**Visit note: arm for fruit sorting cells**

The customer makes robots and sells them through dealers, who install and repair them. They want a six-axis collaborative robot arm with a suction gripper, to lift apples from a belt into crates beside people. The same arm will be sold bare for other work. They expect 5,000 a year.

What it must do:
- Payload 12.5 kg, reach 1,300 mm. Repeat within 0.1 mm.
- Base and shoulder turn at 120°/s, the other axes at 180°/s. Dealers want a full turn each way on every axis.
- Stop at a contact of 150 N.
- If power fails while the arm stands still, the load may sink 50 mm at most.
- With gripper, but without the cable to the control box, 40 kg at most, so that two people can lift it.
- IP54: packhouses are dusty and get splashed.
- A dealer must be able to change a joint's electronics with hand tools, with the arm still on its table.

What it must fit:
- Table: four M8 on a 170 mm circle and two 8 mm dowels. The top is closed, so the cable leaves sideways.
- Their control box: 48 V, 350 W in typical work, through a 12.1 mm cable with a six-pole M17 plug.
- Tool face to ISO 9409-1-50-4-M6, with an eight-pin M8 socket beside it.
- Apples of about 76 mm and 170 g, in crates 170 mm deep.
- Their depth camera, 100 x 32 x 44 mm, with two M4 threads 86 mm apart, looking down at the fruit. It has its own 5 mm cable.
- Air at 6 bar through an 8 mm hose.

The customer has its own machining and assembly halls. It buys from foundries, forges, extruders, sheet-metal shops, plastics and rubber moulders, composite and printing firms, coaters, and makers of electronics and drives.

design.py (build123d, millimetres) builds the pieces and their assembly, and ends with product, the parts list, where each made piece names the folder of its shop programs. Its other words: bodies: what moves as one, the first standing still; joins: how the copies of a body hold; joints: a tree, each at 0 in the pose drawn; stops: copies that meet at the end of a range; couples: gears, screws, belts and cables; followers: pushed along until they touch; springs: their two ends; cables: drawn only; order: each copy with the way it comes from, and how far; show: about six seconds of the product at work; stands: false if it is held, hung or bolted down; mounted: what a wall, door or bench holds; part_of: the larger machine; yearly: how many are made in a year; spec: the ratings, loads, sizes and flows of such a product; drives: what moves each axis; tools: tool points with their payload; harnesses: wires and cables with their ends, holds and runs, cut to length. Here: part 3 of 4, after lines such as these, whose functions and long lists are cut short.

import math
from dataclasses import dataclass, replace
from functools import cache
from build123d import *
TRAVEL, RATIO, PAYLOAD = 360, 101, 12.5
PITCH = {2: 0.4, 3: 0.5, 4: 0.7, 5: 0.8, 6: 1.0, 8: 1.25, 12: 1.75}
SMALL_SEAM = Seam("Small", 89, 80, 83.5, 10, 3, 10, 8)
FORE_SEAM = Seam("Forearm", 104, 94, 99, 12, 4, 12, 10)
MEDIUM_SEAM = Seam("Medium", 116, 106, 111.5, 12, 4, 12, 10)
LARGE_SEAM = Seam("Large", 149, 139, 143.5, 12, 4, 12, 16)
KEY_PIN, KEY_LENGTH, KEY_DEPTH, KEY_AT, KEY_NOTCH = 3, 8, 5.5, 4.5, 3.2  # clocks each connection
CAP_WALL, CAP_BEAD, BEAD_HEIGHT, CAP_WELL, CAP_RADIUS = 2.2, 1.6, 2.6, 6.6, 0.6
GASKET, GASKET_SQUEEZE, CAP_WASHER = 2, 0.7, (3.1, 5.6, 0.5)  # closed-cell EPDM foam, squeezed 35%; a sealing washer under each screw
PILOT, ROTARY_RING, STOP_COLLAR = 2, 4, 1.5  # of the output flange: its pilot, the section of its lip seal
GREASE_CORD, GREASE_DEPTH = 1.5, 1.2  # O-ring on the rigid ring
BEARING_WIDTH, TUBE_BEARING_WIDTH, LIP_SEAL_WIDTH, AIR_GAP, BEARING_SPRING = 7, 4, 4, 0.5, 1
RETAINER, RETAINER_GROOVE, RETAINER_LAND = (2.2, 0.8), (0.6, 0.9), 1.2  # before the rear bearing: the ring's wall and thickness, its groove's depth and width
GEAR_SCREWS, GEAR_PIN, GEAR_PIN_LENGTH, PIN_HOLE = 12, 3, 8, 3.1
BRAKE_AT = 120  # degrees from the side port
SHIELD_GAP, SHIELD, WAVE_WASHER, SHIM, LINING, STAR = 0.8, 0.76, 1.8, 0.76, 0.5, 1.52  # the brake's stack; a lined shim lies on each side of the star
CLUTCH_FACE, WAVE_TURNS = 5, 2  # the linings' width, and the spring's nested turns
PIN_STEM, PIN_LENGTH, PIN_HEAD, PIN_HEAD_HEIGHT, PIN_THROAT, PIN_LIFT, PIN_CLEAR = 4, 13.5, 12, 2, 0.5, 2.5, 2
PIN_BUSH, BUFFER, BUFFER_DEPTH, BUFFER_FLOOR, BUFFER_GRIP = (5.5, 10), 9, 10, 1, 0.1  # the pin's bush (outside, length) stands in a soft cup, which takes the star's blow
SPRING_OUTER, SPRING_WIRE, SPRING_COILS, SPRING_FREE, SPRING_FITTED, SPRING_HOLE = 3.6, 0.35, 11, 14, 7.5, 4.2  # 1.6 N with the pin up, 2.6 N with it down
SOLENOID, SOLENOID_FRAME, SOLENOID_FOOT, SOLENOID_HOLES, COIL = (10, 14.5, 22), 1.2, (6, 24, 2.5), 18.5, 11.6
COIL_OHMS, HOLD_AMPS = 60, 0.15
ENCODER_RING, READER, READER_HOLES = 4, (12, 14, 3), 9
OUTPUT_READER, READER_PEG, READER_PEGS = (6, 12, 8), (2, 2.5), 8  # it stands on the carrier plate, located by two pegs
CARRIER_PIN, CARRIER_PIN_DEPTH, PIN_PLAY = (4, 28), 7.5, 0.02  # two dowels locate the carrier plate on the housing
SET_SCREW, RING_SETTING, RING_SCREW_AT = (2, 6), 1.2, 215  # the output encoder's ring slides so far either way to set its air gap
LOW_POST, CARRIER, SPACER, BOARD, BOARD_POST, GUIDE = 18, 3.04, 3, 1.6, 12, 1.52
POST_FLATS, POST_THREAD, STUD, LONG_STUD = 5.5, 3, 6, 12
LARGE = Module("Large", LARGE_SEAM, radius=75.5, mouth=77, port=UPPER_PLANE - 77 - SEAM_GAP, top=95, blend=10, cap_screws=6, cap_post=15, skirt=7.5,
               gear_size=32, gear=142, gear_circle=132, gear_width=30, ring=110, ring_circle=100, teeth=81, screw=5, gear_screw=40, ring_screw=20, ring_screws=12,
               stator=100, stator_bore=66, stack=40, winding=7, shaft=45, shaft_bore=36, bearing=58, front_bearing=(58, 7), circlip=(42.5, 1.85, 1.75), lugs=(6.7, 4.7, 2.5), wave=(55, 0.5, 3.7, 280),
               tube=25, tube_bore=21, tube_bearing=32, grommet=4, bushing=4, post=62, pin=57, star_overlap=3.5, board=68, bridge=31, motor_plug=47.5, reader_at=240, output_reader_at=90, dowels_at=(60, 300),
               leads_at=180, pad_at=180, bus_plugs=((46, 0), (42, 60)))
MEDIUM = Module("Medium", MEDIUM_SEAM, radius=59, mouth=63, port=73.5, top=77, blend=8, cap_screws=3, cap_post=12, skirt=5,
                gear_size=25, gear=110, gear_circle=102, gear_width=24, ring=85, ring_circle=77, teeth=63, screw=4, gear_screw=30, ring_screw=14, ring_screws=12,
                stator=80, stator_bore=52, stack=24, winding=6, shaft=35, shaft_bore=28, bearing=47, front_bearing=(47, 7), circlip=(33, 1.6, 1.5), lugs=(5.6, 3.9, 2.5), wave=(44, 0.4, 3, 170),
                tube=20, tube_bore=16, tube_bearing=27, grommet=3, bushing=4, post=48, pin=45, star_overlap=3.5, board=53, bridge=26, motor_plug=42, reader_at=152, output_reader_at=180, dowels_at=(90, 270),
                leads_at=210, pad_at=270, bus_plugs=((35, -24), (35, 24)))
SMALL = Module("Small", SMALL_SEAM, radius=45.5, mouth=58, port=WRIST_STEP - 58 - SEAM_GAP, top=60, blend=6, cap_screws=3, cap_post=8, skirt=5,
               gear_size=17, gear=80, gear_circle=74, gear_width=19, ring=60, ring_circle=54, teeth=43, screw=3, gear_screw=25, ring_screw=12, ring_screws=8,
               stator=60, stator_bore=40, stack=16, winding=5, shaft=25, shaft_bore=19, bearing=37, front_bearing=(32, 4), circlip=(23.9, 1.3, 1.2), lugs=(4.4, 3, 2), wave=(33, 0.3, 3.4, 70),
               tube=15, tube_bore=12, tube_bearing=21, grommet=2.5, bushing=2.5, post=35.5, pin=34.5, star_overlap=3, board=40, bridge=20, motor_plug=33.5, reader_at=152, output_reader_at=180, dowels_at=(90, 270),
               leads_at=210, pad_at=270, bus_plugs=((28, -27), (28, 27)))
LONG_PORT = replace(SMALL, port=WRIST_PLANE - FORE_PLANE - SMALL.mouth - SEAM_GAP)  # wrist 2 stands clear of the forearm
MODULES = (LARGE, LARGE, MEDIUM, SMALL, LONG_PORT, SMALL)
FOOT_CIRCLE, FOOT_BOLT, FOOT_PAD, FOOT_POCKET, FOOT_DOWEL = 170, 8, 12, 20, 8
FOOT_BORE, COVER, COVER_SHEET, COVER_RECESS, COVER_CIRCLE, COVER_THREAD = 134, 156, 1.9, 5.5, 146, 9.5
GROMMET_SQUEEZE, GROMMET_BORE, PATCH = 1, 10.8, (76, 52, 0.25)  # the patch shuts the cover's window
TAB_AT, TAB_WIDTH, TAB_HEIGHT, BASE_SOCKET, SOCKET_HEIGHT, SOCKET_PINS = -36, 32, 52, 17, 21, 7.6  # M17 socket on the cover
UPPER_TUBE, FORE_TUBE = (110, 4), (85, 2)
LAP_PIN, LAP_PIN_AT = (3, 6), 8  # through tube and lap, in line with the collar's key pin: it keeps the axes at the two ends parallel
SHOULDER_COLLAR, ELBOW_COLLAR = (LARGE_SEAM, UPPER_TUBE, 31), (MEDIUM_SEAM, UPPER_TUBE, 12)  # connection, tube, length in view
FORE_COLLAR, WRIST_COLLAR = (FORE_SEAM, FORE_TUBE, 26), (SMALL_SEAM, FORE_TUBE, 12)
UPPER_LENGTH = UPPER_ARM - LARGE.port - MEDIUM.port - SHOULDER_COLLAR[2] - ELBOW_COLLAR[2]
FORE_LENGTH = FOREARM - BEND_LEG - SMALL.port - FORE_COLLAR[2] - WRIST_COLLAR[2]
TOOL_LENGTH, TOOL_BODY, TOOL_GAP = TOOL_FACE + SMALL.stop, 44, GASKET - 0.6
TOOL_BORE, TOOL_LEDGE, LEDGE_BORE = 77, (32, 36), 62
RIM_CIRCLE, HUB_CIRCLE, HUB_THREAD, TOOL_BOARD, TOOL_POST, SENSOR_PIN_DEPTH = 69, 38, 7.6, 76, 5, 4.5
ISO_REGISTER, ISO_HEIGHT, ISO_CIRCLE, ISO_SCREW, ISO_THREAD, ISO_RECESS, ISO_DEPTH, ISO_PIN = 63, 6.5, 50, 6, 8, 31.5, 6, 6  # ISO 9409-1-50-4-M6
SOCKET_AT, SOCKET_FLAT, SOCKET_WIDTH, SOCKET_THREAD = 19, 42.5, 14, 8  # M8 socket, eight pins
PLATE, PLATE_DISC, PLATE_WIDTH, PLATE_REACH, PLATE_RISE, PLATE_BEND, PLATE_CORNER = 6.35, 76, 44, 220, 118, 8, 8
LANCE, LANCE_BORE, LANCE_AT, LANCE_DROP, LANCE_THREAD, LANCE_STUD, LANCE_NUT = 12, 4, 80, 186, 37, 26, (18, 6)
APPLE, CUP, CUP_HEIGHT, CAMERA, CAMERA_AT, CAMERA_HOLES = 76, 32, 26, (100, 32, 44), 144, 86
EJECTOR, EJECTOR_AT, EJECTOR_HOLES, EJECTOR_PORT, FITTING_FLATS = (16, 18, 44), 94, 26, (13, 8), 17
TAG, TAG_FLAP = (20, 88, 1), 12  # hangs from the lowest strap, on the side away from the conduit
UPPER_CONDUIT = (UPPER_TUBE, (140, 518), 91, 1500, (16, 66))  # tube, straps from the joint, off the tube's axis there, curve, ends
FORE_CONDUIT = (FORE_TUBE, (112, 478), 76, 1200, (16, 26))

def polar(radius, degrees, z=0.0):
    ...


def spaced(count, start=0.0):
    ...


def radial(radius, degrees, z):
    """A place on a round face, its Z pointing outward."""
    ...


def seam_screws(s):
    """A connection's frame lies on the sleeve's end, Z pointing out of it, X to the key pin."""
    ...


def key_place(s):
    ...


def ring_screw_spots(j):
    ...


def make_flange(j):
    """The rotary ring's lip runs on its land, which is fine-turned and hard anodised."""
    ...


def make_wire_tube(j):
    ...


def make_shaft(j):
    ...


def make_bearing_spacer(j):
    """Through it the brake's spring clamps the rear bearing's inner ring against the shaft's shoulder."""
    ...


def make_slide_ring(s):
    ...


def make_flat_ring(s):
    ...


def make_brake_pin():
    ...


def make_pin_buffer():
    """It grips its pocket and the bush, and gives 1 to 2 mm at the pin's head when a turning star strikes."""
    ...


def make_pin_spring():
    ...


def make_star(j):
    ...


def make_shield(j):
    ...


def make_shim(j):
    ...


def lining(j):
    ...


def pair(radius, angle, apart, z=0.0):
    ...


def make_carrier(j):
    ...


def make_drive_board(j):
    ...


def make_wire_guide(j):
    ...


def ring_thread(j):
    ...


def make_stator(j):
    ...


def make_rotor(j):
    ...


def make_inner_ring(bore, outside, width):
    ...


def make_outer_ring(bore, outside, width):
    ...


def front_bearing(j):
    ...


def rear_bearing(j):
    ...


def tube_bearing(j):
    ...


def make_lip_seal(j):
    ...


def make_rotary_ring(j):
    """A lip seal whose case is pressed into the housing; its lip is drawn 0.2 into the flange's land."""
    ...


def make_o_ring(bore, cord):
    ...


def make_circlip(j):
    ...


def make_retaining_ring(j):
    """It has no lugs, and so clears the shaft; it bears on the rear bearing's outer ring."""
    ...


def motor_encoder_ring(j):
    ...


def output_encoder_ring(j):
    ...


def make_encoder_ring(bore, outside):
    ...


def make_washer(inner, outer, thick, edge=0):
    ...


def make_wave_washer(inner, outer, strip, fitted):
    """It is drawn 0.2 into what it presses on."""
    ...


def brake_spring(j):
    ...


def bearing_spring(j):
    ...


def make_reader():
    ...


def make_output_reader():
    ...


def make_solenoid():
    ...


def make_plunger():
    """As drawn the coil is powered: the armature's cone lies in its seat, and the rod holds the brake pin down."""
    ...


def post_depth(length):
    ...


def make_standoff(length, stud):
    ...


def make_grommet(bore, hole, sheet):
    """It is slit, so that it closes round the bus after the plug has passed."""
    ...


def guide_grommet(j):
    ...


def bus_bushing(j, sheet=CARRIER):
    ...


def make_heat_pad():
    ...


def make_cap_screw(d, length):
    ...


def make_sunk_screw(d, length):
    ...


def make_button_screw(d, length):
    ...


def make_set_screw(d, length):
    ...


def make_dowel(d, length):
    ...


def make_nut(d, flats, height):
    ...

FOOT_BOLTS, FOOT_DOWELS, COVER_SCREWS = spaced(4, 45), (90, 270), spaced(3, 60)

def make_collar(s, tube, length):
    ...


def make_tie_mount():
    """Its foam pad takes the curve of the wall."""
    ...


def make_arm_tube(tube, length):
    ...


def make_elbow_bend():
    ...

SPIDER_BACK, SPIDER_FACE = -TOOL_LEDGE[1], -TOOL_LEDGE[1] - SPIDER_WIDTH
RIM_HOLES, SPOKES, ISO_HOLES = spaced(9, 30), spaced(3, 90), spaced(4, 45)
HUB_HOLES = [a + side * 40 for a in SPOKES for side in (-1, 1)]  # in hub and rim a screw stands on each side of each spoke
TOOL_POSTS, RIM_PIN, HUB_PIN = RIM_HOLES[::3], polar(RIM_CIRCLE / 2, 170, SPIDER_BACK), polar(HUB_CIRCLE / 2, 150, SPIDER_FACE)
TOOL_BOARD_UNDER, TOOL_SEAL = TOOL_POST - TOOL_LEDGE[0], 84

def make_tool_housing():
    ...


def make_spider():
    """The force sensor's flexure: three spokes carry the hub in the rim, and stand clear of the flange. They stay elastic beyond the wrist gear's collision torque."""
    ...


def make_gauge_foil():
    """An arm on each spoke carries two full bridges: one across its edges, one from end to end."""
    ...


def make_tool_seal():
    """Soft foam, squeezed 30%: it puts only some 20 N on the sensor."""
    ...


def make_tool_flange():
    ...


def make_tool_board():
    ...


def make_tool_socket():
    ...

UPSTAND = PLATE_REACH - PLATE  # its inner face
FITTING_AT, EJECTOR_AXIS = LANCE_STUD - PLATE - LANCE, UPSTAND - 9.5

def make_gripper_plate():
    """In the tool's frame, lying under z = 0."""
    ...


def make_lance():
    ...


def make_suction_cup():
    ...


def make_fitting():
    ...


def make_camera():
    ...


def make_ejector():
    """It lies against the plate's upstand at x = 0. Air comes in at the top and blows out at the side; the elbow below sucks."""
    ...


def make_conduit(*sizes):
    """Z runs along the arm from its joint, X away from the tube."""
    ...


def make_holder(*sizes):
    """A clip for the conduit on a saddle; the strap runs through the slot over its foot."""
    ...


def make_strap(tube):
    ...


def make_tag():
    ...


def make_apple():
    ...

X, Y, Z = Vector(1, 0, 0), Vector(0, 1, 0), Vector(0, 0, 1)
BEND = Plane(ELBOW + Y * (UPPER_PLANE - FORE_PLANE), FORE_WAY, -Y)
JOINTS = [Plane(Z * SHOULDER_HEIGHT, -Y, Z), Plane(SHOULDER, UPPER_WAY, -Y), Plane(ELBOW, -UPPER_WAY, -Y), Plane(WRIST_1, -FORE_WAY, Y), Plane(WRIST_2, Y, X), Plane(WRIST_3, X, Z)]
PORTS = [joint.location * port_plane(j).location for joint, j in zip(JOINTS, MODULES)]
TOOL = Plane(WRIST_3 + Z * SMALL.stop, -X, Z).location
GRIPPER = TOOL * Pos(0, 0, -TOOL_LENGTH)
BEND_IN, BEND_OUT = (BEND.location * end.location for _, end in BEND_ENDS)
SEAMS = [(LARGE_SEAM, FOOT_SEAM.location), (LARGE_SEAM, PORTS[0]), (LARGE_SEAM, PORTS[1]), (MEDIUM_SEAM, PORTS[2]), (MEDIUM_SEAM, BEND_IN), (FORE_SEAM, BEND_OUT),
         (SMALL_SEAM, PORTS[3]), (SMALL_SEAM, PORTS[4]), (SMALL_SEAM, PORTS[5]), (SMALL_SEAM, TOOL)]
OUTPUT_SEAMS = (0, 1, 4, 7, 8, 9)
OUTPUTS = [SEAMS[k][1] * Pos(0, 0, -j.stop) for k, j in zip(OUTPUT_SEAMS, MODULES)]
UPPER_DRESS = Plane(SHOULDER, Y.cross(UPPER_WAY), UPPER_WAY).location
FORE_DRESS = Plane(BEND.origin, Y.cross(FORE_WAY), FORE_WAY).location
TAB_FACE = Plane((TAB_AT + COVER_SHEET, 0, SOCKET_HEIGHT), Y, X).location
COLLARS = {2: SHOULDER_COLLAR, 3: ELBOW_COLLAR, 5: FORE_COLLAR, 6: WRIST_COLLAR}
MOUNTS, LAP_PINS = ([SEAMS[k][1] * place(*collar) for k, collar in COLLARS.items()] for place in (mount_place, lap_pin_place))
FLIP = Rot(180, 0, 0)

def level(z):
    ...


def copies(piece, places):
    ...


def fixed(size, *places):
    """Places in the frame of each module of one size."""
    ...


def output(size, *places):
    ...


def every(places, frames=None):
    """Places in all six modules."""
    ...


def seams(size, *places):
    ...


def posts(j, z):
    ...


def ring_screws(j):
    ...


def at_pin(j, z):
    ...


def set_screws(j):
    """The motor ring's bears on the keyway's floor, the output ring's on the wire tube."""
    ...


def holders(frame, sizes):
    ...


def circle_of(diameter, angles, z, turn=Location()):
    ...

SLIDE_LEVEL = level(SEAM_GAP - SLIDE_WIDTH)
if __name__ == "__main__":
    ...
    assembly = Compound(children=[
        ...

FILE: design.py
        *copies(make_lip_seal(SMALL), fixed(SMALL, level(SMALL.shoulder - LIP_SEAL_WIDTH))),  # Small lip seal
        *copies(make_stator(SMALL), fixed(SMALL)),  # Small stator
        *copies(make_rotor(SMALL), fixed(SMALL)),  # Small rotor
        *copies(make_shaft(SMALL), fixed(SMALL)),  # Small motor shaft
        *copies(make_inner_ring(*front_bearing(SMALL)), fixed(SMALL, level(SMALL.nose))),  # Small front bearing inner
        *copies(make_outer_ring(*front_bearing(SMALL)), fixed(SMALL, level(SMALL.nose))),  # Small front bearing outer
        *copies(make_inner_ring(*rear_bearing(SMALL)), fixed(SMALL, level(SMALL.rear_bearing))),  # Small rear bearing inner
        *copies(make_outer_ring(*rear_bearing(SMALL)), fixed(SMALL, level(SMALL.rear_bearing))),  # Small rear bearing outer
        *copies(make_retaining_ring(SMALL), fixed(SMALL, level(SMALL.rear_bearing - RETAINER[1]))),  # Small retaining ring
        *copies(make_bearing_spacer(SMALL), fixed(SMALL)),  # Small bearing spacer
        *copies(make_flange(SMALL), output(SMALL)),  # Small output flange
        *copies(make_cap_screw(SMALL.screw, SMALL.ring_screw), output(SMALL, *ring_screws(SMALL))),  # Small flange screw
        *copies(make_wire_tube(SMALL), output(SMALL)),  # Small wire tube
        *copies(make_rotary_ring(SMALL), fixed(SMALL, level(SMALL.seal_floor - ROTARY_RING))),  # Small rotary ring
        *copies(make_o_ring(SMALL.grease_ring, GREASE_CORD), output(SMALL, level(SMALL.ring_face - GREASE_DEPTH / 2))),  # Small grease ring
        *copies(make_circlip(SMALL), fixed(SMALL, level(SMALL.clip))),  # Small circlip
        *copies(make_shield(SMALL), fixed(SMALL, level(SMALL.shield))),  # Small magnetic shield
        *copies(make_wave_washer(*bearing_spring(SMALL)), output(SMALL, level(SMALL.nose - BEARING_SPRING))),  # Small bearing spring
        *copies(make_wave_washer(*brake_spring(SMALL)), fixed(SMALL, level(SMALL.shield + SHIELD))),  # Small wave washer
        *copies(make_star(SMALL), fixed(SMALL, level(SMALL.star))),  # Small brake star
        *copies(make_shim(SMALL), fixed(SMALL, *map(level, SMALL.shims))),  # Small shim
        *copies(make_washer(*lining(SMALL)), fixed(SMALL, *map(level, SMALL.linings))),  # Small lining
        *copies(make_encoder_ring(*motor_encoder_ring(SMALL)), fixed(SMALL, level(SMALL.shaft_end - ENCODER_RING))),  # Small motor encoder ring
        *copies(make_encoder_ring(*output_encoder_ring(SMALL)), fixed(SMALL, Rot(0, 0, RING_SCREW_AT) * level(SMALL.output_ring))),  # Small output encoder ring
        *copies(make_carrier(SMALL), fixed(SMALL, level(SMALL.carrier))),  # Small carrier plate
        *copies(make_inner_ring(*tube_bearing(SMALL)), fixed(SMALL, level(SMALL.carrier))),  # Small tube bearing inner
        *copies(make_outer_ring(*tube_bearing(SMALL)), fixed(SMALL, level(SMALL.carrier))),  # Small tube bearing outer
        *copies(make_drive_board(SMALL), fixed(SMALL, level(SMALL.board_under))),  # Small drive board
        *copies(make_wire_guide(SMALL), fixed(SMALL, level(SMALL.guide))),  # Small wire guide
        *copies(make_grommet(*guide_grommet(SMALL)), fixed(SMALL, level(SMALL.guide))),  # Small grommet
        *copies(make_grommet(*bus_bushing(SMALL)), fixed(SMALL, Pos(SMALL.bushing_at, 0, SMALL.carrier))),  # Small bus bushing
        *copies(make_standoff(SMALL.cap_post, STUD), fixed(SMALL, *posts(SMALL, SMALL.guide + GUIDE))),  # Small cap standoff

        *copies(make_dowel(GEAR_PIN, GEAR_PIN_LENGTH), every(lambda j: [Pos(j.ring_circle / 2, 0, j.ring_face + 3 - GEAR_PIN_LENGTH)], OUTPUTS)),  # Gear dowel
        *copies(make_pin_spring(), every(lambda j: at_pin(j, j.pin_floor))),  # Pin spring
        *copies(make_pin_buffer(), every(lambda j: at_pin(j, j.buffer))),  # Pin buffer
        *copies(make_washer(PIN_STEM, *PIN_BUSH, 0.2), every(lambda j: at_pin(j, j.buffer + BUFFER_FLOOR))),  # Pin bush
        *copies(make_brake_pin(), every(lambda j: at_pin(j, j.deck + PIN_CLEAR))),  # Brake pin
        *copies(make_solenoid(), every(lambda j: at_pin(j, j.carrier + CARRIER))),  # Brake solenoid
        *copies(make_plunger(), every(lambda j: at_pin(j, j.carrier + CARRIER))),  # Solenoid plunger
        *copies(make_cap_screw(2, 5), every(lambda j: [Pos(p) * FLIP for p in pair(j.pin, BRAKE_AT, SOLENOID_HOLES, j.carrier)])),  # Solenoid screw
        *copies(make_set_screw(*SET_SCREW), every(set_screws)),  # Encoder set screw
        *copies(make_reader(), every(lambda j: [Rot(0, 0, j.reader_at) * Pos(j.reader, 0, j.carrier - READER[2])])),  # Motor encoder reader
        *copies(make_cap_screw(2, 6), every(lambda j: [Pos(p) for p in pair(j.reader, j.reader_at, READER_HOLES, j.carrier + CARRIER)])),  # Motor reader screw
        *copies(make_output_reader(), every(lambda j: [Rot(0, 0, j.output_reader_at) * Pos(j.output_reader, 0, j.carrier + CARRIER)])),  # Output encoder reader
        *copies(make_cap_screw(2, 6), every(lambda j: [Pos(polar(j.output_reader, j.output_reader_at, j.carrier)) * FLIP])),  # Output reader screw
        *copies(make_dowel(*CARRIER_PIN), every(lambda j: [Pos(polar(j.post, a, j.deck - CARRIER_PIN_DEPTH)) for a in j.dowels_at])),  # Carrier dowel
        *copies(make_standoff(LOW_POST, STUD), every(lambda j: posts(j, j.post_seat))),  # Carrier standoff
        *copies(make_washer(3.2, 6, SPACER), every(lambda j: posts(j, j.carrier + CARRIER))),  # Board spacer
        *copies(make_heat_pad(), every(lambda j: [Rot(0, 0, j.pad_at) * Pos(j.bridge, 0, j.carrier + CARRIER)])),  # Heat pad
        *copies(make_standoff(BOARD_POST, LONG_STUD), every(lambda j: posts(j, j.board_top))),  # Board standoff
        *copies(make_washer(*CAP_WASHER), every(lambda j: posts(j, j.cap_floor + CAP_WALL))),  # Cap washer
        *copies(make_button_screw(POST_THREAD, 8), every(lambda j: posts(j, j.cap_floor + CAP_WALL + CAP_WASHER[2]))),  # Cap screw

        PORTS[1] * make_collar(*SHOULDER_COLLAR),  # Shoulder collar-1
        PORTS[1] * level(SHOULDER_COLLAR[2]) * make_arm_tube(UPPER_TUBE, UPPER_LENGTH),  # Upper arm tube-1
        PORTS[2] * make_collar(*ELBOW_COLLAR),  # Elbow collar-1
        BEND.location * make_elbow_bend(),  # Elbow bend-1
        BEND_OUT * make_collar(*FORE_COLLAR),  # Forearm collar-1
        BEND_OUT * level(FORE_COLLAR[2]) * make_arm_tube(FORE_TUBE, FORE_LENGTH),  # Forearm tube-1
        PORTS[3] * make_collar(*WRIST_COLLAR),  # Wrist collar-1
        *copies(make_dowel(*LAP_PIN), LAP_PINS),  # Tube pin
        *copies(make_tie_mount(), MOUNTS),  # Tie mount

        *copies(make_slide_ring(LARGE_SEAM), seams(LARGE_SEAM, SLIDE_LEVEL)),  # Large slide ring
        *copies(make_slide_ring(MEDIUM_SEAM), seams(MEDIUM_SEAM, SLIDE_LEVEL)),  # Medium slide ring
        *copies(make_slide_ring(FORE_SEAM), seams(FORE_SEAM, SLIDE_LEVEL)),  # Forearm slide ring
        *copies(make_slide_ring(SMALL_SEAM), seams(SMALL_SEAM, SLIDE_LEVEL)),  # Small slide ring
        *copies(make_flat_ring(LARGE_SEAM), seams(LARGE_SEAM, SLIDE_LEVEL * FLIP)),  # Large flat ring

        *copies(make_flat_ring(MEDIUM_SEAM), seams(MEDIUM_SEAM, SLIDE_LEVEL * FLIP)),  # Medium flat ring
        *copies(make_flat_ring(FORE_SEAM), seams(FORE_SEAM, SLIDE_LEVEL * FLIP)),  # Forearm flat ring
        *copies(make_flat_ring(SMALL_SEAM), seams(SMALL_SEAM, SLIDE_LEVEL * FLIP)),  # Small flat ring
        *copies(make_sunk_screw(LARGE_SEAM.screw, LARGE_SEAM.screw_length), seams(LARGE_SEAM, *seam_screws(LARGE_SEAM))),  # Large seam screw
        *copies(make_sunk_screw(MEDIUM_SEAM.screw, MEDIUM_SEAM.screw_length), seams(MEDIUM_SEAM, *seam_screws(MEDIUM_SEAM))),  # Medium seam screw
        *copies(make_sunk_screw(FORE_SEAM.screw, FORE_SEAM.screw_length), seams(FORE_SEAM, *seam_screws(FORE_SEAM))),  # Forearm seam screw
        *copies(make_sunk_screw(SMALL_SEAM.screw, SMALL_SEAM.screw_length), seams(SMALL_SEAM, *seam_screws(SMALL_SEAM))),  # Small seam screw
        *copies(make_dowel(KEY_PIN, KEY_LENGTH), [frame * key_place(s) for s, frame in SEAMS]),  # Key pin

        TOOL * make_tool_housing(),  # Tool housing-1
        TOOL * make_spider(),  # Sensor spider-1
        TOOL * level(SPIDER_BACK) * make_gauge_foil(),  # Strain gauge foil-1
        TOOL * make_tool_flange(),  # Tool flange-1
        TOOL * level(-TOOL_BODY - TOOL_GAP) * make_tool_seal(),  # Tool seal-1
        *copies(make_cap_screw(4, 16), [TOOL * p for p in circle_of(HUB_CIRCLE, HUB_HOLES, SPIDER_BACK)]),  # Hub screw
        *copies(make_cap_screw(3, 10), [TOOL * p for p in circle_of(RIM_CIRCLE, [a for a in RIM_HOLES if a not in TOOL_POSTS], -TOOL_LEDGE[0])]),  # Rim screw
        *copies(make_dowel(GEAR_PIN, GEAR_PIN_LENGTH), [TOOL * Pos(p - Z * SENSOR_PIN_DEPTH) for p in (HUB_PIN, RIM_PIN)]),  # Sensor dowel
        *copies(make_standoff(TOOL_POST, 10), [TOOL * Rot(0, 0, a) * Pos(RIM_CIRCLE / 2, 0, -TOOL_LEDGE[0]) for a in TOOL_POSTS]),  # Tool standoff
        TOOL * level(TOOL_BOARD_UNDER) * make_tool_board(),  # Tool board-1
        *copies(make_cap_screw(3, 5), [TOOL * p for p in circle_of(RIM_CIRCLE, TOOL_POSTS, TOOL_BOARD_UNDER + BOARD)]),  # Tool board screw
        TOOL * radial(SOCKET_FLAT, 0, -SOCKET_AT) * make_tool_socket(),  # Tool socket-1

        GRIPPER * make_gripper_plate(),  # Gripper plate-1
        GRIPPER * Pos(ISO_CIRCLE / 2, 0, -4.5) * make_dowel(ISO_PIN, 10),  # Gripper dowel-1
        *copies(make_washer(6.4, 12, 1.6), [GRIPPER * p for p in circle_of(ISO_CIRCLE, ISO_HOLES, -PLATE - 1.6)]),  # Gripper washer
        *copies(make_cap_screw(ISO_SCREW, 14), [GRIPPER * p for p in circle_of(ISO_CIRCLE, ISO_HOLES, -PLATE - 1.6, FLIP)]),  # Gripper screw
        GRIPPER * Pos(LANCE_AT, 0, -PLATE) * make_lance(),  # Lance-1
        *copies(make_nut(LANCE, *LANCE_NUT), [GRIPPER * Pos(LANCE_AT, 0, z) for z in (-PLATE - LANCE_NUT[1], 0)]),  # Lance nut
        GRIPPER * Pos(LANCE_AT, 0, FITTING_AT) * make_fitting(),  # Hose fitting-1
        GRIPPER * Pos(LANCE_AT, 0, -PLATE - LANCE_DROP) * make_suction_cup(),  # Suction cup-1
        GRIPPER * Pos(LANCE_AT, 0, 10 - PLATE - LANCE_DROP - CUP_HEIGHT) * make_apple(),  # Apple-1
        GRIPPER * Pos(CAMERA_AT, 0, 0) * make_camera(),  # Camera-1
        GRIPPER * Pos(UPSTAND, 0, EJECTOR_AT) * make_ejector(),  # Vacuum ejector-1
        *copies(make_cap_screw(4, 12), [GRIPPER * Pos(CAMERA_AT + side * CAMERA_HOLES / 2, 0, -PLATE) * FLIP for side in (1, -1)]),  # Camera screw
        *copies(make_cap_screw(4, 12), [GRIPPER * radial(PLATE_REACH, 0, EJECTOR_AT + side * EJECTOR_HOLES / 2) for side in (1, -1)]),  # Ejector screw
        UPPER_DRESS * make_conduit(*UPPER_CONDUIT),  # Upper conduit-1
        FORE_DRESS * make_conduit(*FORE_CONDUIT),  # Forearm conduit-1
        *copies(make_holder(*UPPER_CONDUIT), holders(UPPER_DRESS, UPPER_CONDUIT)),  # Upper conduit holder
        *copies(make_holder(*FORE_CONDUIT), holders(FORE_DRESS, FORE_CONDUIT)),  # Forearm conduit holder
        *copies(make_strap(UPPER_TUBE), holders(UPPER_DRESS, UPPER_CONDUIT)),  # Upper strap
        *copies(make_strap(FORE_TUBE), holders(FORE_DRESS, FORE_CONDUIT)),  # Forearm strap
        UPPER_DRESS * level(UPPER_CONDUIT[1][0]) * make_tag(),  # Strap tag-1
    ])


# ================================================================ the product
GREY, BLUE, BRIGHT = "#989b9e paint", "#a8caec plastic", "aluminium"
LINKS = ["base", "shoulder", "upper arm", "forearm", "wrist 1", "wrist 2", "tool"]
AXES = ["base", "shoulder", "elbow", "wrist 1", "wrist 2", "wrist 3"]
HOUSINGS = ["Large housing-1", "Large housing-2", "Medium housing-1", "Small housing-1", "Long-port housing-1", "Small housing-2"]
HOUSED_IN, DRIVES_LINK = (1, 2, 2, 3, 4, 5), (0, 1, 3, 4, 5, 6)  # the link that carries each module's housing, and the one on its output
SEAM_LINKS = (0, 1, 2, 2, 3, 3, 3, 4, 5, 6)
BUS_AMPS = (10.5, 9.5, 7, 4.5, 3.3, 2.2, 0.7)  # at 48 V into each module and into the tool board, without end
# By size: lasting and peak torque, speed, motor, lasting phase amps, grams of the gear's three parts, of stator and rotor; front, rear and tube bearing.
# The lasting torque is the lesser of the motor's (times 101, at 80%) and the gear's limit for mean torque (281, 140 and 51 Nm).
# The peak is the controller's limit; the gears allow 433, 204 and 70 Nm, and twice that in a collision.
# Both rings of a rear bearing are pressed, so it has the larger clearance.
RATINGS = {"Large": (281, 330, 120, "3.5 Nm 2020 rpm", 14, (1380, 1350, 270), (1480, 450), ("6809", "6809 C3", "6705")),
           "Medium": (140, 150, 180, "1.75 Nm 3030 rpm", 10.3, (660, 600, 130), (620, 170), ("6807", "6807 C3", "6704")),
           "Small": (39, 54, 180, "0.5 Nm 3030 rpm", 3, (300, 225, 55), (230, 68), ("6705", "6805 C3", "6702"))}


def xyz(v):
    return [round(c, 3) + 0.0 for c in v]


def spot(frame, *p):
    return xyz((frame * Pos(*p)).position)


def way(frame, *v):
    return xyz((frame * Pos(*v)).position - frame.position)


def sized(i, piece, count=1):
    """The names of a size's own piece in module i."""
    n = sum(j.name == MODULES[i].name for j in MODULES[:i])
    return [f"{MODULES[i].name} {piece}-{n * count + k + 1}" for k in range(count)]


def shared(i, piece, count=1):
    return [f"{piece}-{i * count + k + 1}" for k in range(count)]


def on_posts(i, piece):
    before = sum(j.cap_screws for j in MODULES[:i])
    return [f"{piece}-{before + k + 1}" for k in range(MODULES[i].cap_screws)]


def in_seam(k, piece, count=1):
    s = SEAMS[k][0]
    return [f"{s.name} {piece}-{sum(other is s for other, _ in SEAMS[:k]) * count + n + 1}" for n in range(count)]


def made(name, material, finish, **more):
    return {name: {"folder": name.lower().replace(" ", "_").replace("-", "_"), "material": material, "finish": finish, **more}}


def thread(d, start, end, male=False, pitch=None):
    return {"male": male, "d": d, "pitch": pitch or PITCH[d], "from": xyz(start), "to": xyz(end)}


def standoff(length, stud, material="steel"):
    return {"bought": f"hexagon standoff M3 x {length}, male-female, stud {stud}", "material": material, "finish": "nickel",
            "threads": [thread(3, (0, 0, 0), (0, 0, -stud), True), thread(3, (0, 0, length), (0, 0, length - post_depth(length)))]}


def seam_threads(s, z=0.0):
    return [thread(s.screw, polar(s.spigot / 2, a, z - s.length / 2), polar(s.bore / 2, a, z - s.length / 2)) for a in spaced(s.count, 180 / s.count)]


def encoder_piece(kind, bore, outside):
    return {"bought": f"magnetic encoder ring, {kind}, {bore} x {outside}, hub tapped M{SET_SCREW[0]}", "material": "steel", "finish": "blackened steel",
            "threads": [thread(SET_SCREW[0], (outside / 2, 0, ENCODER_RING / 2), (bore / 2, 0, ENCODER_RING / 2))]}


def grommet_piece(bore, hole, sheet):
    return {"bought": f"split grommet, bore {bore}, hole {hole}, for {sheet:.1f} mm sheet", "material": "rubber NBR", "finish": "black rubber"}


def module_pieces(j):
    _, _, _, motor, _, gear_grams, motor_grams, bearings = RATINGS[j.name]
    n, steel = j.name, {"material": "steel", "finish": "steel"}
    gear = {"bought": f"strain wave reducer, high-torque hat type with crossed roller bearing, size {j.gear_size}, 200 and 202 teeth", **steel}
    drive = {"bought": f"frameless motor {j.stator} x {j.stack}, 48 V three-phase, ten poles, {motor}", **steel}
    rings = {f"{n} {place} bearing {part}": {"bought": f"sealed ball bearing {number}, {' x '.join(map(str, sizes(j)))}", **steel}
             for place, number, sizes in zip(("front", "rear", "tube"), bearings, (front_bearing, rear_bearing, tube_bearing)) for part in ("inner", "outer")}
    return {
        **made(f"{n} cap", "PC-ABS", BLUE), **made(f"{n} cap gasket", "foam", "black rubber"),
        **made(f"{n} motor shaft", "alloy steel 42CrMo4", "steel"), **made(f"{n} output flange", "aluminium 7075-T6", BRIGHT, threads=seam_threads(j.seam, j.stop)),
        **made(f"{n} wire tube", "aluminium 6061-T6", BRIGHT), **made(f"{n} magnetic shield", "galvanised steel DX51D", "zinc steel"), **made(f"{n} brake star", "steel C45", "blackened steel"),
        **made(f"{n} shim", "steel C45", "blackened steel"), **made(f"{n} bearing spacer", "free-cutting steel 11SMnPb30", "steel"),
        **made(f"{n} carrier plate", "aluminium 5052-H32", BRIGHT), **made(f"{n} wire guide", "aluminium 5052-H32", BRIGHT), **made(f"{n} drive board", "FR4", "green"),
        f"{n} flexspline": {**gear, "grams": gear_grams[0]}, f"{n} wave generator": {**gear, "grams": gear_grams[2]},
        f"{n} circular spline": {**gear, "grams": gear_grams[1], "threads": [thread(j.screw, p + Z * j.ring_face, p + Z * (j.ring_face + ring_thread(j))) for p in ring_screw_spots(j)]},
        f"{n} gear screw": {"bought": f"ISO4762 M{j.screw}x{j.gear_screw}"}, f"{n} flange screw": {"bought": f"ISO4762 M{j.screw}x{j.ring_screw}"},
        f"{n} stator": {**drive, "finish": "copper", "grams": motor_grams[0]}, f"{n} rotor": {**drive, "grams": motor_grams[1]}, **rings,
        f"{n} lip seal": {"bought": f"rotary shaft seal {j.shaft + 5} x {j.bearing} x {LIP_SEAL_WIDTH}", "material": "rubber NBR", "finish": "black rubber"},
        f"{n} rotary ring": {"bought": f"thin-section rotary lip seal {j.seal_land:g} x {j.seal_bore:g} x {ROTARY_RING}, greased", "material": "rubber NBR", "finish": "black rubber"},
        f"{n} lining": {"bought": "dry friction washer {} x {} x {}, friction 0.3 to 0.45 on steel".format(*lining(j)), "material": "bakelite", "finish": "#5a4a38 plastic"},
        f"{n} grease ring": {"bought": f"ORING {j.grease_ring}x{GREASE_CORD}"},
        f"{n} circlip": {"bought": f"circlip DIN 471 {j.shaft} x {j.circlip[2]}", "material": "spring steel", "finish": "blackened steel", "flexible": True},
        f"{n} wave washer": {"bought": f"nested wave spring {j.shaft} x {j.wave[0]}, {WAVE_TURNS} turns of {j.wave[1]}, {j.wave[2]} high free, {j.wave[3]} N at {WAVE_WASHER} high", "material": "spring steel", "finish": "steel", "flexible": True},
        f"{n} bearing spring": {"bought": f"wave spring washer for a {j.front_bearing[0]} mm bore, {j.shaft} N at {BEARING_SPRING} high", "material": "spring steel", "finish": "steel", "flexible": True},
        f"{n} retaining ring": {"bought": f"spiral retaining ring for a {j.bearing} mm bore, {RETAINER[0]} x {RETAINER[1]}", "material": "spring steel", "finish": "steel", "flexible": True},
        f"{n} motor encoder ring": encoder_piece("absolute", *motor_encoder_ring(j)), f"{n} output encoder ring": encoder_piece("absolute", *output_encoder_ring(j)),
        f"{n} grommet": grommet_piece(*guide_grommet(j)), f"{n} bus bushing": grommet_piece(*bus_bushing(j)), f"{n} cap standoff": standoff(j.cap_post, STUD),
    }


def seam_pieces(s):
    return {**made(f"{s.name} slide ring", "PTFE", "white plastic"), **made(f"{s.name} flat ring", "rubber NBR", "black rubber"),
            f"{s.name} seam screw": {"bought": f"ISO10642 M{s.screw}x{s.screw_length}"}}


def housing_piece(name, j):
    return made(name, "aluminium A380", GREY, threads=[*(thread(j.screw, polar(j.gear_circle / 2, a, j.shoulder), polar(j.gear_circle / 2, a, j.shoulder + j.thread)) for a in spaced(GEAR_SCREWS)),
                                                        *(thread(POST_THREAD, polar(j.post, a, j.post_seat), polar(j.post, a, j.post_seat - STUD - 1)) for a in j.posts)])


SOLENOID_UNIT = {"bought": f"open-frame push solenoid 12 V 2.4 W ({COIL_OHMS} Ohm), coned armature, stroke {PIN_LIFT}; warm, 5 N at its start on a 48 V pulse, and 4.5 N held at {HOLD_AMPS} A", "material": "steel"}
READER_UNIT = {"material": "PBT-GF30", "grams": 2}
CONDUIT_UNIT, STRAP_UNIT = {"material": "PA6", "finish": "#34343a plastic"}, {"material": "webbing", "finish": "#26262b plastic", "flexible": True}
PIECES = {
    **made("Foot", "aluminium 6061-T6", BRIGHT), **made("Foot cover", "aluminium 5052-H32", BRIGHT),
    **housing_piece("Large housing", LARGE), **housing_piece("Medium housing", MEDIUM), **housing_piece("Small housing", SMALL), **housing_piece("Long-port housing", LONG_PORT),
    **module_pieces(LARGE), **module_pieces(MEDIUM), **module_pieces(SMALL),
    **seam_pieces(LARGE_SEAM), **seam_pieces(MEDIUM_SEAM), **seam_pieces(FORE_SEAM), **seam_pieces(SMALL_SEAM),
    **made("Shoulder collar", "aluminium 6061-T6", BRIGHT), **made("Elbow collar", "aluminium 6061-T6", BRIGHT), **made("Upper arm tube", "aluminium 6061-T6", BRIGHT),
    **made("Forearm collar", "aluminium 6061-T6", BRIGHT), **made("Wrist collar", "aluminium 6061-T6", BRIGHT), **made("Forearm tube", "aluminium 6061-T6", BRIGHT),
    **made("Elbow bend", "aluminium A356", GREY), **made("Brake pin", "case-hardening steel 16MnCr5", "steel"), **made("Pin spring", "spring steel", "steel"),
    **made("Pin buffer", "TPU", "black rubber"),  # Shore 92 A
    "Pin bush": {"bought": f"wrapped PTFE-lined steel bush {PIN_STEM} x {PIN_BUSH[0]} x {PIN_BUSH[1]}", "material": "steel", "finish": "steel"}, "Carrier dowel": {"bought": f"ISO2338 {CARRIER_PIN[0]}x{CARRIER_PIN[1]}"},
    **made("Tool housing", "aluminium 6061-T6", BRIGHT), **made("Sensor spider", "aluminium 7075-T6", BRIGHT), **made("Tool flange", "aluminium 6061-T6", BRIGHT), **made("Tool board", "FR4", "green"),
    **made("Tool seal", "foam", "black rubber"),
    **made("Gripper plate", "aluminium 5052-H32", BRIGHT), **made("Lance", "aluminium 7075-T6", BRIGHT, threads=[thread(LANCE, Z * LANCE_STUD, Z * (LANCE_STUD - LANCE_THREAD), True)]),
    "Cover screw": {"bought": "ISO7380 M4x10"}, "Foot washer": {"bought": "ISO7089 M8"},
    "Foot bolt": {"bought": "socket head table bolt M8, class 8.8", "material": "steel", "finish": "blackened steel", "hosted": True,
                  "threads": [thread(FOOT_BOLT, (0, 0, 0), (0, 0, -FOOT_PAD - 1.6), True)]},  # drawn as far as the table top
    "Base socket": {"bought": "M17 panel socket, 5 pins and earth, which is bonded to its shell, 63 V 14 A", "material": "brass", "finish": "nickel", "grams": 18, "threads": [thread(BASE_SOCKET, (0, 0, 0), (0, 0, -9), True, 1)]},
    "Socket nut": {"bought": "panel nut M17 x 1", "material": "brass", "finish": "nickel", "threads": [thread(BASE_SOCKET, (0, 0, 3), (0, 0, 0), False, 1)]},
    "Cable grommet": {"bought": "split cable grommet for a 20 x 21.5 notch and a 12 mm cable", "material": "rubber NBR", "finish": "black rubber"},
    "Foot bus bushing": grommet_piece(*bus_bushing(LARGE, COVER_SHEET)),
    "Window patch": {"bought": f"sealing patch {PATCH[0]} x {PATCH[1]}, self-adhesive polyester", "material": "PET", "finish": "black plastic"},
    "Tie mount": {"bought": "cable tie mount 10 x 20, self-adhesive", "material": "PA6", "finish": "white plastic"},
    "Gear dowel": {"bought": f"ISO2338 {GEAR_PIN}x{GEAR_PIN_LENGTH}"}, "Sensor dowel": {"bought": f"ISO2338 {GEAR_PIN}x{GEAR_PIN_LENGTH}"}, "Key pin": {"bought": f"ISO2338 {KEY_PIN}x{KEY_LENGTH}"},
    "Brake solenoid": {**SOLENOID_UNIT, "finish": "blue paint", "grams": 16, "threads": [thread(2, p, p + Z * SOLENOID_FOOT[2]) for p in pair(0, 0, SOLENOID_HOLES)]},
    "Solenoid plunger": {**SOLENOID_UNIT, "finish": "steel", "grams": 3},
    "Motor encoder reader": {"bought": "absolute magnetic encoder read head, single turn, 17 bit SPI, 3.3 V, air gap 0.1 to 1, with brass inserts and leads", **READER_UNIT, "finish": "black plastic",
                             "threads": [thread(2, p + Z * READER[2], p) for p in pair(0, 0, READER_HOLES)]},
    "Output encoder reader": {"bought": "absolute magnetic encoder read head, 19 bit SSI, 3.3 V, air gap 0.1 to 1, with two locating pegs, a brass insert and leads", **READER_UNIT, "finish": "grey plastic",
                              "threads": [thread(2, (0, 0, 0), (0, 0, OUTPUT_READER[2] / 2))]},
    "Solenoid screw": {"bought": "ISO4762 M2x5"}, "Motor reader screw": {"bought": "ISO4762 M2x6"}, "Output reader screw": {"bought": "ISO4762 M2x6"}, "Cap screw": {"bought": "ISO7380 M3x8"},
    "Carrier standoff": standoff(LOW_POST, STUD, "aluminium"),  # they lead the carrier's heat to the housing
    "Encoder set screw": {"bought": f"ISO4026 M{SET_SCREW[0]}x{SET_SCREW[1]}"}, "Tube pin": {"bought": f"ISO2338 {LAP_PIN[0]}x{LAP_PIN[1]}"},
    "Board standoff": standoff(BOARD_POST, LONG_STUD), "Tool standoff": standoff(TOOL_POST, 10),
    "Cap washer": {"bought": "sealing washer 3.1 x 5.6 x 0.5", "material": "PA6", "finish": "black plastic"},
    "Board spacer": {"bought": "spacer sleeve 3.2 x 6 x 3", "material": "aluminium", "finish": BRIGHT},
    "Heat pad": {"bought": "thermal gap pad 24 x 10 x 3.5, 6 W/mK, self-adhesive", "material": "silicone", "finish": "grey rubber"},
    "Strain gauge foil": {"bought": "foil with silicon strain gauges, six full bridges of 1 kOhm, with leads", "material": "PET", "finish": "#c88a2c plastic", "grams": 1},
    "Hub screw": {"bought": "ISO4762 M4x16"}, "Rim screw": {"bought": "ISO4762 M3x10"}, "Tool board screw": {"bought": "ISO4762 M3x5"},
    "Tool socket": {"bought": "M8 panel socket, 8 pins, 30 V 1.5 A, with sealing ring and leads", "material": "brass", "finish": "nickel", "grams": 5, "threads": [thread(SOCKET_THREAD, (0, 0, 0), (0, 0, -7), True, 0.5)]},
    "Gripper dowel": {"bought": "ISO2338 6x10"}, "Gripper washer": {"bought": "ISO7089 M6"}, "Gripper screw": {"bought": "ISO4762 M6x14"}, "Lance nut": {"bought": "ISO4035 M12"},
    "Camera screw": {"bought": "ISO4762 M4x12"}, "Ejector screw": {"bought": "ISO4762 M4x12"},
    "Hose fitting": {"bought": "long swivel elbow push-in fitting, M12 female with a face seal, for 8 mm hose", "material": "brass", "finish": "nickel", "grams": 22, "threads": [thread(LANCE, (0, 0, 0), (0, 0, LANCE))]},
    "Suction cup": {"bought": "bellows suction cup 32 mm, food grade", "material": "silicone", "finish": "white rubber"},
    "Camera": {"bought": "depth camera 100 x 32 x 44", "material": "aluminium", "finish": "dark grey paint", "grams": 160, "threads": [thread(4, p, p + Z * 8) for p in pair(0, 90, CAMERA_HOLES)]},
    "Vacuum ejector": {"bought": "in-line vacuum ejector, 6 bar, push-in port and swivel elbow for 8 mm hose", "material": "brass", "finish": "brass", "grams": 70,
                       "threads": [thread(4, (0, 0, side * EJECTOR_HOLES / 2), (-7.5, 0, side * EJECTOR_HOLES / 2)) for side in (1, -1)]},
    "Upper conduit": {"bought": "corrugated conduit 34 mm, 460 long", **CONDUIT_UNIT, "grams": 110}, "Forearm conduit": {"bought": "corrugated conduit 34 mm, 410 long", **CONDUIT_UNIT, "grams": 100},
    "Upper conduit holder": {"bought": "conduit clip 34 mm on a saddle for a 110 mm tube", **CONDUIT_UNIT},
    "Forearm conduit holder": {"bought": "conduit clip 34 mm on a saddle for an 85 mm tube", **CONDUIT_UNIT},
    "Upper strap": {"bought": "hook-and-loop strap 16 x 450", **STRAP_UNIT}, "Forearm strap": {"bought": "hook-and-loop strap 16 x 350", **STRAP_UNIT},
    "Strap tag": {"bought": f"woven tag {TAG[0]} x {TAG[1]} with a flap", "material": "fabric", "finish": "#3f4fb0 plastic"},
    "Apple": {"bought": "apple", "material": "fruit", "finish": "#d9cf5a plastic", "grams": 170, "prop": True},
}


def put(names, frame=None, v=(0, 0, 1), travel=40):
    step = {"put": [names] if isinstance(names, str) else list(names)}
    return step if frame is None else {**step, "from": way(frame, *v), "travel": travel}


def stretched(names):
    return {"put": list(names), "in_place": "opened"}  # closed rubber rings, stretched over what is there


BODIES = {link: [] for link in LINKS}
JOINS, AXIS_JOINTS, INNER_JOINTS, COUPLES, FOLLOWERS, DRIVES, STOPS, SPRINGS, MODULE_STEPS, CAP_STEPS = ([] for _ in range(10))
BACK, FRONT = (0, 0, 1), (0, 0, -1)  # toward a module's cap, and toward its output

for i, (axis, j) in enumerate(zip(AXES, MODULES)):
    at, out, housing, link = JOINTS[i].location, OUTPUTS[i], HOUSINGS[i], LINKS[HOUSED_IN[i]]
    rated, peak, speed = RATINGS[j.name][:3]
    (cap, gasket, flexspline, spline, generator, lip_seal, stator, rotor, shaft, flange, tube, rotary, grease, shield, wave, star, motor_ring, output_ring, carrier, tube_inner, tube_outer,
     board, guide, grommet) = (sized(i, piece)[0] for piece in (
         "cap", "cap gasket", "flexspline", "circular spline", "wave generator", "lip seal", "stator", "rotor", "motor shaft", "output flange", "wire tube", "rotary ring", "grease ring",
         "magnetic shield", "wave washer", "brake star", "motor encoder ring", "output encoder ring", "carrier plate", "tube bearing inner", "tube bearing outer", "drive board", "wire guide", "grommet"))
    dowel, spring, buffer, bush, pin, solenoid, plunger, motor_reader, output_reader, output_screw, pad = (shared(i, piece)[0] for piece in (
        "Gear dowel", "Pin spring", "Pin buffer", "Pin bush", "Brake pin", "Brake solenoid", "Solenoid plunger", "Motor encoder reader", "Output encoder reader", "Output reader screw", "Heat pad"))
    shims, linings = sized(i, "shim", 2), sized(i, "lining", 2)
    inner, outer = ([*sized(i, f"front bearing {part}"), *sized(i, f"rear bearing {part}")] for part in ("inner", "outer"))
    clip, preload, retainer, sleeve, bushing = (sized(i, piece)[0] for piece in ("circlip", "bearing spring", "retaining ring", "bearing spacer", "bus bushing"))
    key, (motor_set, output_set) = f"Key pin-{OUTPUT_SEAMS[i] + 1}", shared(i, "Encoder set screw", 2)
    gear_bolts, flange_bolts, cap_posts = sized(i, "gear screw", GEAR_SCREWS), sized(i, "flange screw", j.ring_screws), sized(i, "cap standoff", j.cap_screws)
    low_posts, spacers, board_posts, cap_washers, cap_screws = (on_posts(i, piece) for piece in ("Carrier standoff", "Board spacer", "Board standoff", "Cap washer", "Cap screw"))
    solenoid_screws, reader_screws, carrier_dowels = (shared(i, piece, 2) for piece in ("Solenoid screw", "Motor reader screw", "Carrier dowel"))

    BODIES[link] += [housing, cap, gasket, flexspline, lip_seal, rotary, stator, outer[1], retainer, carrier, tube_outer, board, guide, grommet, bushing, spring, buffer, bush, solenoid, motor_reader, output_reader, output_screw, pad,
                     *gear_bolts, *cap_posts, *low_posts, *spacers, *board_posts, *cap_washers, *cap_screws, *solenoid_screws, *reader_screws, *carrier_dowels]
    BODIES[LINKS[DRIVES_LINK[i]]] += [spline, flange, tube, grease, outer[0], preload, output_ring, output_set, tube_inner, dowel, *flange_bolts]
    BODIES[f"{axis} rotor"] = [shaft, rotor, generator, *inner, sleeve, shield, wave, *shims, *linings, clip, motor_ring, motor_set]
    BODIES[f"{axis} plunger"], BODIES[f"{axis} brake pin"], BODIES[f"{axis} brake star"] = [plunger], [pin], [star]
    JOINS += [[stator, housing, "glue"], [outer[1], housing, "press"], [lip_seal, flexspline, "press"], [tube_outer, carrier, "glue"], [pad, carrier, "glue"],
              [rotor, shaft, "glue"], [generator, shaft, "press"], [inner[0], shaft, "press"], [inner[1], shaft, "press"], [gasket, cap, "glue"],
              [tube, flange, "glue"], [tube_inner, tube, "press"], [dowel, flange, "press"], [key, flange, "press"], [rotary, housing, "press"], [buffer, housing, "press"], [bush, buffer, "press"],
              *([face, shim, "glue"] for face, shim in zip(linings, shims)), *([name, housing, "press"] for name in carrier_dowels)]

    hinge = {"type": "hinge", "at": spot(at, 0, 0, -j.mouth), "axis": way(at, *BACK)}
    AXIS_JOINTS.append({"name": axis, "on": LINKS[i], "moves": LINKS[i + 1], **hinge, "range": [-TRAVEL, TRAVEL]})  # no stops: the program keeps the links apart
    slide = {"type": "slide", "on": link, "at": spot(at, polar(j.pin, BRAKE_AT, j.deck)), "axis": way(at, *BACK), "range": [0, PIN_LIFT]}
    INNER_JOINTS += [{"name": f"{axis} rotor", "on": link, "moves": f"{axis} rotor", **hinge}, {"name": f"{axis} brake pin", "moves": f"{axis} brake pin", **slide},
                     {"name": f"{axis} brake slip", "on": f"{axis} rotor", "moves": f"{axis} brake star", **hinge, "holds_by": [linings[0], star]},
                     {"name": f"{axis} plunger", "moves": f"{axis} plunger", **slide, "holds_by": "load"}]  # the coil's field holds it down, and without power the spring lifts the pin into the star
    FOLLOWERS.append({"joint": f"{axis} brake pin", "between": [pin, plunger], "toward": 1})
    COUPLES.append({"follows": f"{axis} rotor", "drive": axis, "ratio": RATIO if DRIVES_LINK[i] > HOUSED_IN[i] else -RATIO, "between": [generator, spline], "unit": True})
    DRIVES.append({"joint": axis, "by": [stator, rotor], "rated": rated, "peak": peak, "speed": speed, "brake": True})
    STOPS += [{"joint": f"{axis} plunger", "at": end, "between": [plunger, solenoid]} for end in (0, PIN_LIFT)]
    SPRINGS.append({"copy": spring, "from": [link, spot(at, polar(j.pin, BRAKE_AT, j.pin_floor))], "to": [f"{axis} brake pin", spot(at, polar(j.pin, BRAKE_AT, j.pin_floor + SPRING_FITTED))]})

    length = j.mouth + j.top + 20
    MODULE_STEPS.append([
        {"group": f"{axis} shaft", "steps": [put(shaft), put(rotor, at, BACK, length)]},
        {"group": f"{axis} gear", "steps": [put([flexspline, spline, generator]), put(lip_seal, at, BACK)]},
        {"group": f"{axis} output", "steps": [put(flange), put(tube, at, FRONT, length), put(preload, at, BACK, length), put(dowel, at, BACK), put(key, out, (1, 0, 0), 12),
                                             put(grease, at, BACK, length)]},
        {"group": f"{axis} carrier", "steps": [put(carrier), put([tube_inner, tube_outer], at, BACK), put([solenoid, plunger], at, BACK), put(solenoid_screws, at, FRONT),
                                              put(motor_reader, at, FRONT), put(reader_screws, at, BACK), put(output_reader, at, BACK), put(output_screw, at, FRONT), put(pad, at, BACK), put(bushing, at, (1, 0, 0), 15)]},
        {"group": f"{axis} lower face", "steps": [put(shims[0]), put(linings[0], at, BACK)]}, {"group": f"{axis} upper face", "steps": [put(shims[1]), put(linings[1], at, FRONT)]},
        {"group": f"{axis} buffer", "steps": [put(buffer), put(bush, at, BACK)]},
        {"group": f"{axis} module", "steps": [
            put(housing), put([inner[1], outer[1]], at, FRONT, length), put(retainer, at, FRONT, length), put(stator, at, FRONT, length), put(f"@{axis} shaft", at, FRONT, length), put(f"@{axis} gear", at, FRONT, length),
            put(gear_bolts, at, FRONT, 80), put(rotary, at, FRONT), put([inner[0], outer[0]], at, FRONT), put(f"@{axis} output", at, FRONT, length), put(flange_bolts, at, FRONT),
            *(put(names, at, BACK, 90) for names in (f"@{axis} buffer", spring, pin, sleeve, shield, wave, f"@{axis} lower face", star, f"@{axis} upper face", clip, motor_ring)), put(motor_set, at, (1, 0, 0), 12),
            *(put(names, at, BACK, 90) for names in (carrier_dowels, low_posts, f"@{axis} carrier", spacers, board, board_posts, output_ring)),
            put(output_set, at, polar(1, RING_SCREW_AT), 12),  # with a feeler gauge between ring and reader
            put(guide, at, BACK, 90), put(cap_posts, at, BACK, 90)]},
    ])
    CAP_STEPS += [put(grommet, at, BACK, 20), {"group": f"{axis} cap", "steps": [put(cap), put(gasket, at, FRONT)]}, put(f"@{axis} cap", at, BACK, 70), put(cap_washers, at, BACK, 20), put(cap_screws, at, BACK, 20)]

for k, (s, _) in enumerate(SEAMS):
    BODIES[LINKS[SEAM_LINKS[k]]] += [*in_seam(k, "slide ring"), *in_seam(k, "flat ring"), *in_seam(k, "seam screw", s.count), f"Key pin-{k + 1}"]


def numbered(piece, count):
    return shared(0, piece, count)


def slide_ring(k):
    return put(in_seam(k, "slide ring"), SEAMS[k][1], BACK, 20)


def screwed(k):
    """A connection's screws go in crosswise; then the flat ring is stretched over their heads."""
    s, frame = SEAMS[k]
    names, places = in_seam(k, "seam screw", s.count), seam_screws(s)
    return [*(put(names[n], frame * places[n], BACK, s.screw_length + 4) for first in range(s.count // 2) for n in (first, first + s.count // 2)), stretched(in_seam(k, "flat ring"))]


def tube_group(name, tube, first, second):
    steps = [put(tube)]
    for collar, k in (first, second):
        frame, key, (pin, mount) = SEAMS[k][1], f"Key pin-{k + 1}", (shared(list(COLLARS).index(k), piece)[0] for piece in ("Tube pin", "Tie mount"))
        steps += [put(collar, frame, FRONT, 50), put([pin, key], frame, (1, 0, 0), 12), {"put": [mount], "path": [way(frame, -Y * 20), way(frame, -Z * 80)]}]  # the pin goes in while the glue is wet
        JOINS.extend([[collar, tube, "glue"], [pin, collar, "press"], [key, collar, "press"], [mount, collar, "glue"]])
    return {"group": name, "steps": steps}


def onto_spigot(name, k, *steps):
    """A sleeve takes its slide ring aside, and is then pushed over the spigot that is there."""
    return [{"group": name, "steps": [*steps, slide_ring(k)]}, put(f"@{name}", SEAMS[k][1], FRONT, 40), *screwed(k)]


def module_by_port(i, k):
    *groups, module = MODULE_STEPS[i]
    return [*groups, *onto_spigot(module["group"], k, *module["steps"])]


def into_sleeve(name, k):
    return [slide_ring(k), put(f"@{name}", SEAMS[k][1], BACK, 40), *screwed(k)]


WORLD = Location()
STRAPS, HOLDERS = ([*numbered(f"Upper {piece}", 2), *numbered(f"Forearm {piece}", 2)] for piece in ("strap", "conduit holder"))
BODIES["upper arm"] += ["Shoulder collar-1", "Upper arm tube-1", "Elbow collar-1", "Tube pin-1", "Tube pin-2", "Tie mount-1", "Tie mount-2", "Upper conduit-1", "Strap tag-1", *STRAPS[:2], *HOLDERS[:2]]
BODIES["forearm"] += ["Elbow bend-1", "Forearm collar-1", "Forearm tube-1", "Wrist collar-1", "Tube pin-3", "Tube pin-4", "Tie mount-3", "Tie mount-4", "Forearm conduit-1", *STRAPS[2:], *HOLDERS[2:]]
BODIES["tool"] += [name for piece, count in (
    ("Tool housing", 1), ("Sensor spider", 1), ("Strain gauge foil", 1), ("Tool flange", 1), ("Tool seal", 1), ("Hub screw", 6), ("Rim screw", 6), ("Sensor dowel", 2), ("Tool standoff", 3), ("Tool board", 1),
    ("Tool board screw", 3), ("Tool socket", 1), ("Gripper plate", 1), ("Gripper dowel", 1), ("Gripper washer", 4), ("Gripper screw", 4), ("Lance", 1), ("Lance nut", 2), ("Hose fitting", 1),
    ("Suction cup", 1), ("Apple", 1), ("Camera", 1), ("Vacuum ejector", 1), ("Camera screw", 2), ("Ejector screw", 2)) for name in numbered(piece, count)]
JOINS += [["Strain gauge foil-1", "Sensor spider-1", "glue"], ["Tool seal-1", "Tool flange-1", "glue"],
          ["Sensor dowel-1", "Tool flange-1", "press"], ["Sensor dowel-2", "Sensor spider-1", "press"], ["Window patch-1", "Foot cover-1", "glue"], ["Strap tag-1", STRAPS[0], "sew"],
          ["Suction cup-1", "Lance-1", "press"],  # its neck is stretched 6%, and its bead lies in the lance's groove
          ["Gripper dowel-1", "Tool flange-1", "press"]]  # m6 in H7, tapped in with retaining compound
for strap, holder, (tube, conduit) in zip(STRAPS, HOLDERS, 2 * [("Upper arm tube-1", "Upper conduit-1")] + 2 * [("Forearm tube-1", "Forearm conduit-1")]):
    JOINS += [[strap, tube, "tie"], [strap, holder, "tie"], [holder, conduit, "clamp"]]

# Every screw and standoff goes in with medium thread locker, save the caps'; the gears are packed with grease
# With a friction of 0.35 each brake slips at 4.9, 2.4 or 0.74 Nm: above what the load drives back (2.8, 1.4, 0.39), and below the gear's collision limit (8.6, 4.0, 1.4).
#   That is tried with a torque key once the circlip is on, and set within 15% by bearing spacers graded in steps of 0.2
# Each spigot, its key notch and its screws take a bead of flange sealant, which shuts the connection under its rings
ORDER = [
    put("Foot-1"), *MODULE_STEPS[0], *into_sleeve("base module", 0),
    {"group": "foot cover", "steps": [put("Foot cover-1"), put("Base socket-1", TAB_FACE, BACK, 20), put("Socket nut-1", TAB_FACE, FRONT, 12), put("Foot bus bushing-1", TAB_FACE, BACK, 12),
                                      put("Cable grommet-1", WORLD)]},
    put("@foot cover", WORLD, FRONT, 50), put(numbered("Cover screw", 3), WORLD, FRONT, 15), put("Window patch-1", WORLD, FRONT, 15),
    *({"put": [name], "path": [[0, 0, lift], xyz(polar(40, a))]} for piece, lift in (("Foot washer", 5), ("Foot bolt", 16)) for name, a in zip(numbered(piece, 4), FOOT_BOLTS)),
    *MODULE_STEPS[1], *into_sleeve("shoulder module", 1),
    tube_group("upper tube", "Upper arm tube-1", ("Shoulder collar-1", 2), ("Elbow collar-1", 3)), *into_sleeve("upper tube", 2),
    *module_by_port(2, 3),
    *onto_spigot("bend", 4, put("Elbow bend-1")),
    tube_group("forearm tube", "Forearm tube-1", ("Forearm collar-1", 5), ("Wrist collar-1", 6)), *into_sleeve("forearm tube", 5),
    *module_by_port(3, 6), *module_by_port(4, 7), *module_by_port(5, 8),
    {"group": "sensor", "steps": [put("Tool flange-1"), put("Sensor dowel-1", TOOL), put("Sensor spider-1", TOOL), put(numbered("Hub screw", 6), TOOL), put("Sensor dowel-2", TOOL),
                                  put("Strain gauge foil-1", TOOL), put("Tool seal-1", TOOL)]},
    *onto_spigot("tool end", 9, put("Tool housing-1"), put("@sensor", TOOL, FRONT), put([*numbered("Rim screw", 6), *numbered("Tool standoff", 3)], TOOL, BACK, 50),
                 put("Tool board-1", TOOL), put(numbered("Tool board screw", 3), TOOL), put("Tool socket-1", TOOL, (1, 0, 0), 15)),
    *CAP_STEPS,
    {"group": "gripper", "steps": [put("Lance-1"), put("Lance nut-1", TOOL), put("Gripper plate-1", TOOL), put("Lance nut-2", TOOL), put("Suction cup-1", TOOL, FRONT), put("Camera-1", TOOL),
                                   put(numbered("Camera screw", 2), TOOL, FRONT), put("Hose fitting-1", TOOL), put("Vacuum ejector-1", TOOL, (-1, 0, 0)), put(numbered("Ejector screw", 2), TOOL, (1, 0, 0))]},
    put("Gripper dowel-1", TOOL, FRONT), put("@gripper", TOOL, FRONT), put(numbered("Gripper washer", 4), TOOL, FRONT), put(numbered("Gripper screw", 4), TOOL, FRONT),
    # The holders open, and are latched round their conduits
    {"group": "upper dress", "steps": [put("Upper conduit-1"), {"put": HOLDERS[:2], "along": "Upper conduit-1"}]}, put("@upper dress", UPPER_DRESS, (1, 0, 0)),
    {"group": "forearm dress", "steps": [put("Forearm conduit-1"), {"put": HOLDERS[2:], "along": "Forearm conduit-1"}]}, put("@forearm dress", FORE_DRESS, (1, 0, 0)),
    {"put": STRAPS, "in_place": "wound"}, put("Strap tag-1", UPPER_DRESS, (-1, 0, 0)), put("Apple-1", TOOL, FRONT),
]

# Supply: 48 V from the control box (not drawn), 10.5 A without end and more for seconds, through the screened robot cable and the M17 socket in the foot.
#   The box holds the mains side, a time-lag fuse of 12 A, and the resistor that burns off what the motors feed back; that stays on the arm's side of its contactors.
#   It limits speed so that the sum of the axes keeps within its power, and the payload, gripper included, falls as its centre moves away from the flange.
# Stop: a 48 V rail of its own (STOP, 0.3 A and 1.1 A while a brake opens, fused at 2 A) comes through the box's two stop relays, and alone feeds all brake coils and gate drivers; no motor can feed it.
#   A stop button first has the joints ramp down; after 0.5 s at most, timed relays open STOP and the supply, the bridges go dead, and the pins rise into stars that stand still.
#   Only after a fault or a loss of power does a pin meet a turning star: the buffer takes the star's blow, and the rotor slips on in the linings.
# Start: the motor encoders are absolute, so each drive has its rotor's angle at once. It takes the load and turns its star 15 degrees off the pin;
#   then, one joint after another, the 12 V coil gets 48 V (0.8 A) for 50 ms, and is held at 0.15 A (1.4 W) by chopping. The second processor cuts a pulse that lasts longer.
# Earth: from the box to the socket's shell and the foot (masked bare where they meet), and along the bus to a standoff of every board, and so to each housing and the tool end.
#   0 V is earthed in the box, so a wire that chafes through blows its fuse. The tubes are bonded by their pins.
# Bus: one chain of seven sections (48 V, 0 V, earth, the RS-485 pair and STOP) runs from board to board, through every side port and wire tube.
#   It is AWG16 as far as the elbow's board, whose 5 A fuse guards the thinner sections beyond. The tool board has a fuse of 1 A, and each joint's STOP one of 0.75 A.
#   It is gripped in each wire guide's grommet and in a bushing in each carrier plate, so that no plug takes a joint's twist.
# Each drive board: 12 V (LM5164, from STOP) for its gate drivers, 3.3 V 0.1 A (LM5164) for processors and encoders; a capacitor bank and a suppressor on 48 V.
#   Two processors check each other's position, speed and current, and report to the box; either can stop the bridge and drop the brake. They slow a joint whose bridge runs hot.
#   Motor (peak 16.5, 11 or 4 A): three half bridges with three phase shunts, each read through Kelvin taps, J3, motor leads. Brake solenoid: two low-side switches in series and a diode, J4, brake leads.
#   Motor encoder: J5, SPI. Output encoder: J6, SSI.
# Tool board: 12 or 24 V 1 A (LM5164, chosen and switched on by the processor) to the M8 socket with its two analogue and two digital inputs and two outputs, J2; 2.6 V for the force sensor's six full bridges, J3.
BUS_NETS, BUS_COLOURS = ("+48V", "GND", "PE", "BUS_A", "BUS_B", "STOP"), ("red", "black", "green-yellow", "white", "black", "orange")
FUSED_RAIL, WRIST_FUSE, TOOL_RAIL, TOOL_FUSE, STOP_AMPS = "+48V_WRIST", 5, "+48V_IN", 1, 0.3
ROTOR_NETS = ("+3V3", "GND", "ENC_CLK", "ENC_DATA", "ENC_CS")
GAUGE_NETS = ("BRIDGES", "GND", *(f"GAUGE_{k + 1}{side}" for k in range(6) for side in ("NP" if k % 2 else "PN")))
BUS_GAUGES, MOTOR_GAUGES = (16, 16, 16, 20, 22, 22, 22), {"Large": 16, "Medium": 18, "Small": 22}
MOTOR_CONTACT_AMPS = {"Large": 16, "Medium": 16, "Small": 10}  # the motors' and the bus's plugs have high-current contacts
COLOURS = ("red", "black", "yellow", "green", "white", "blue", "grey", "orange")
LEAD_LENGTHS = {"Large": (90, 32, 55, 33), "Medium": (110, 32, 50, 32), "Small": (95, 32, 45, 31)}  # motor, brake, motor encoder, output encoder
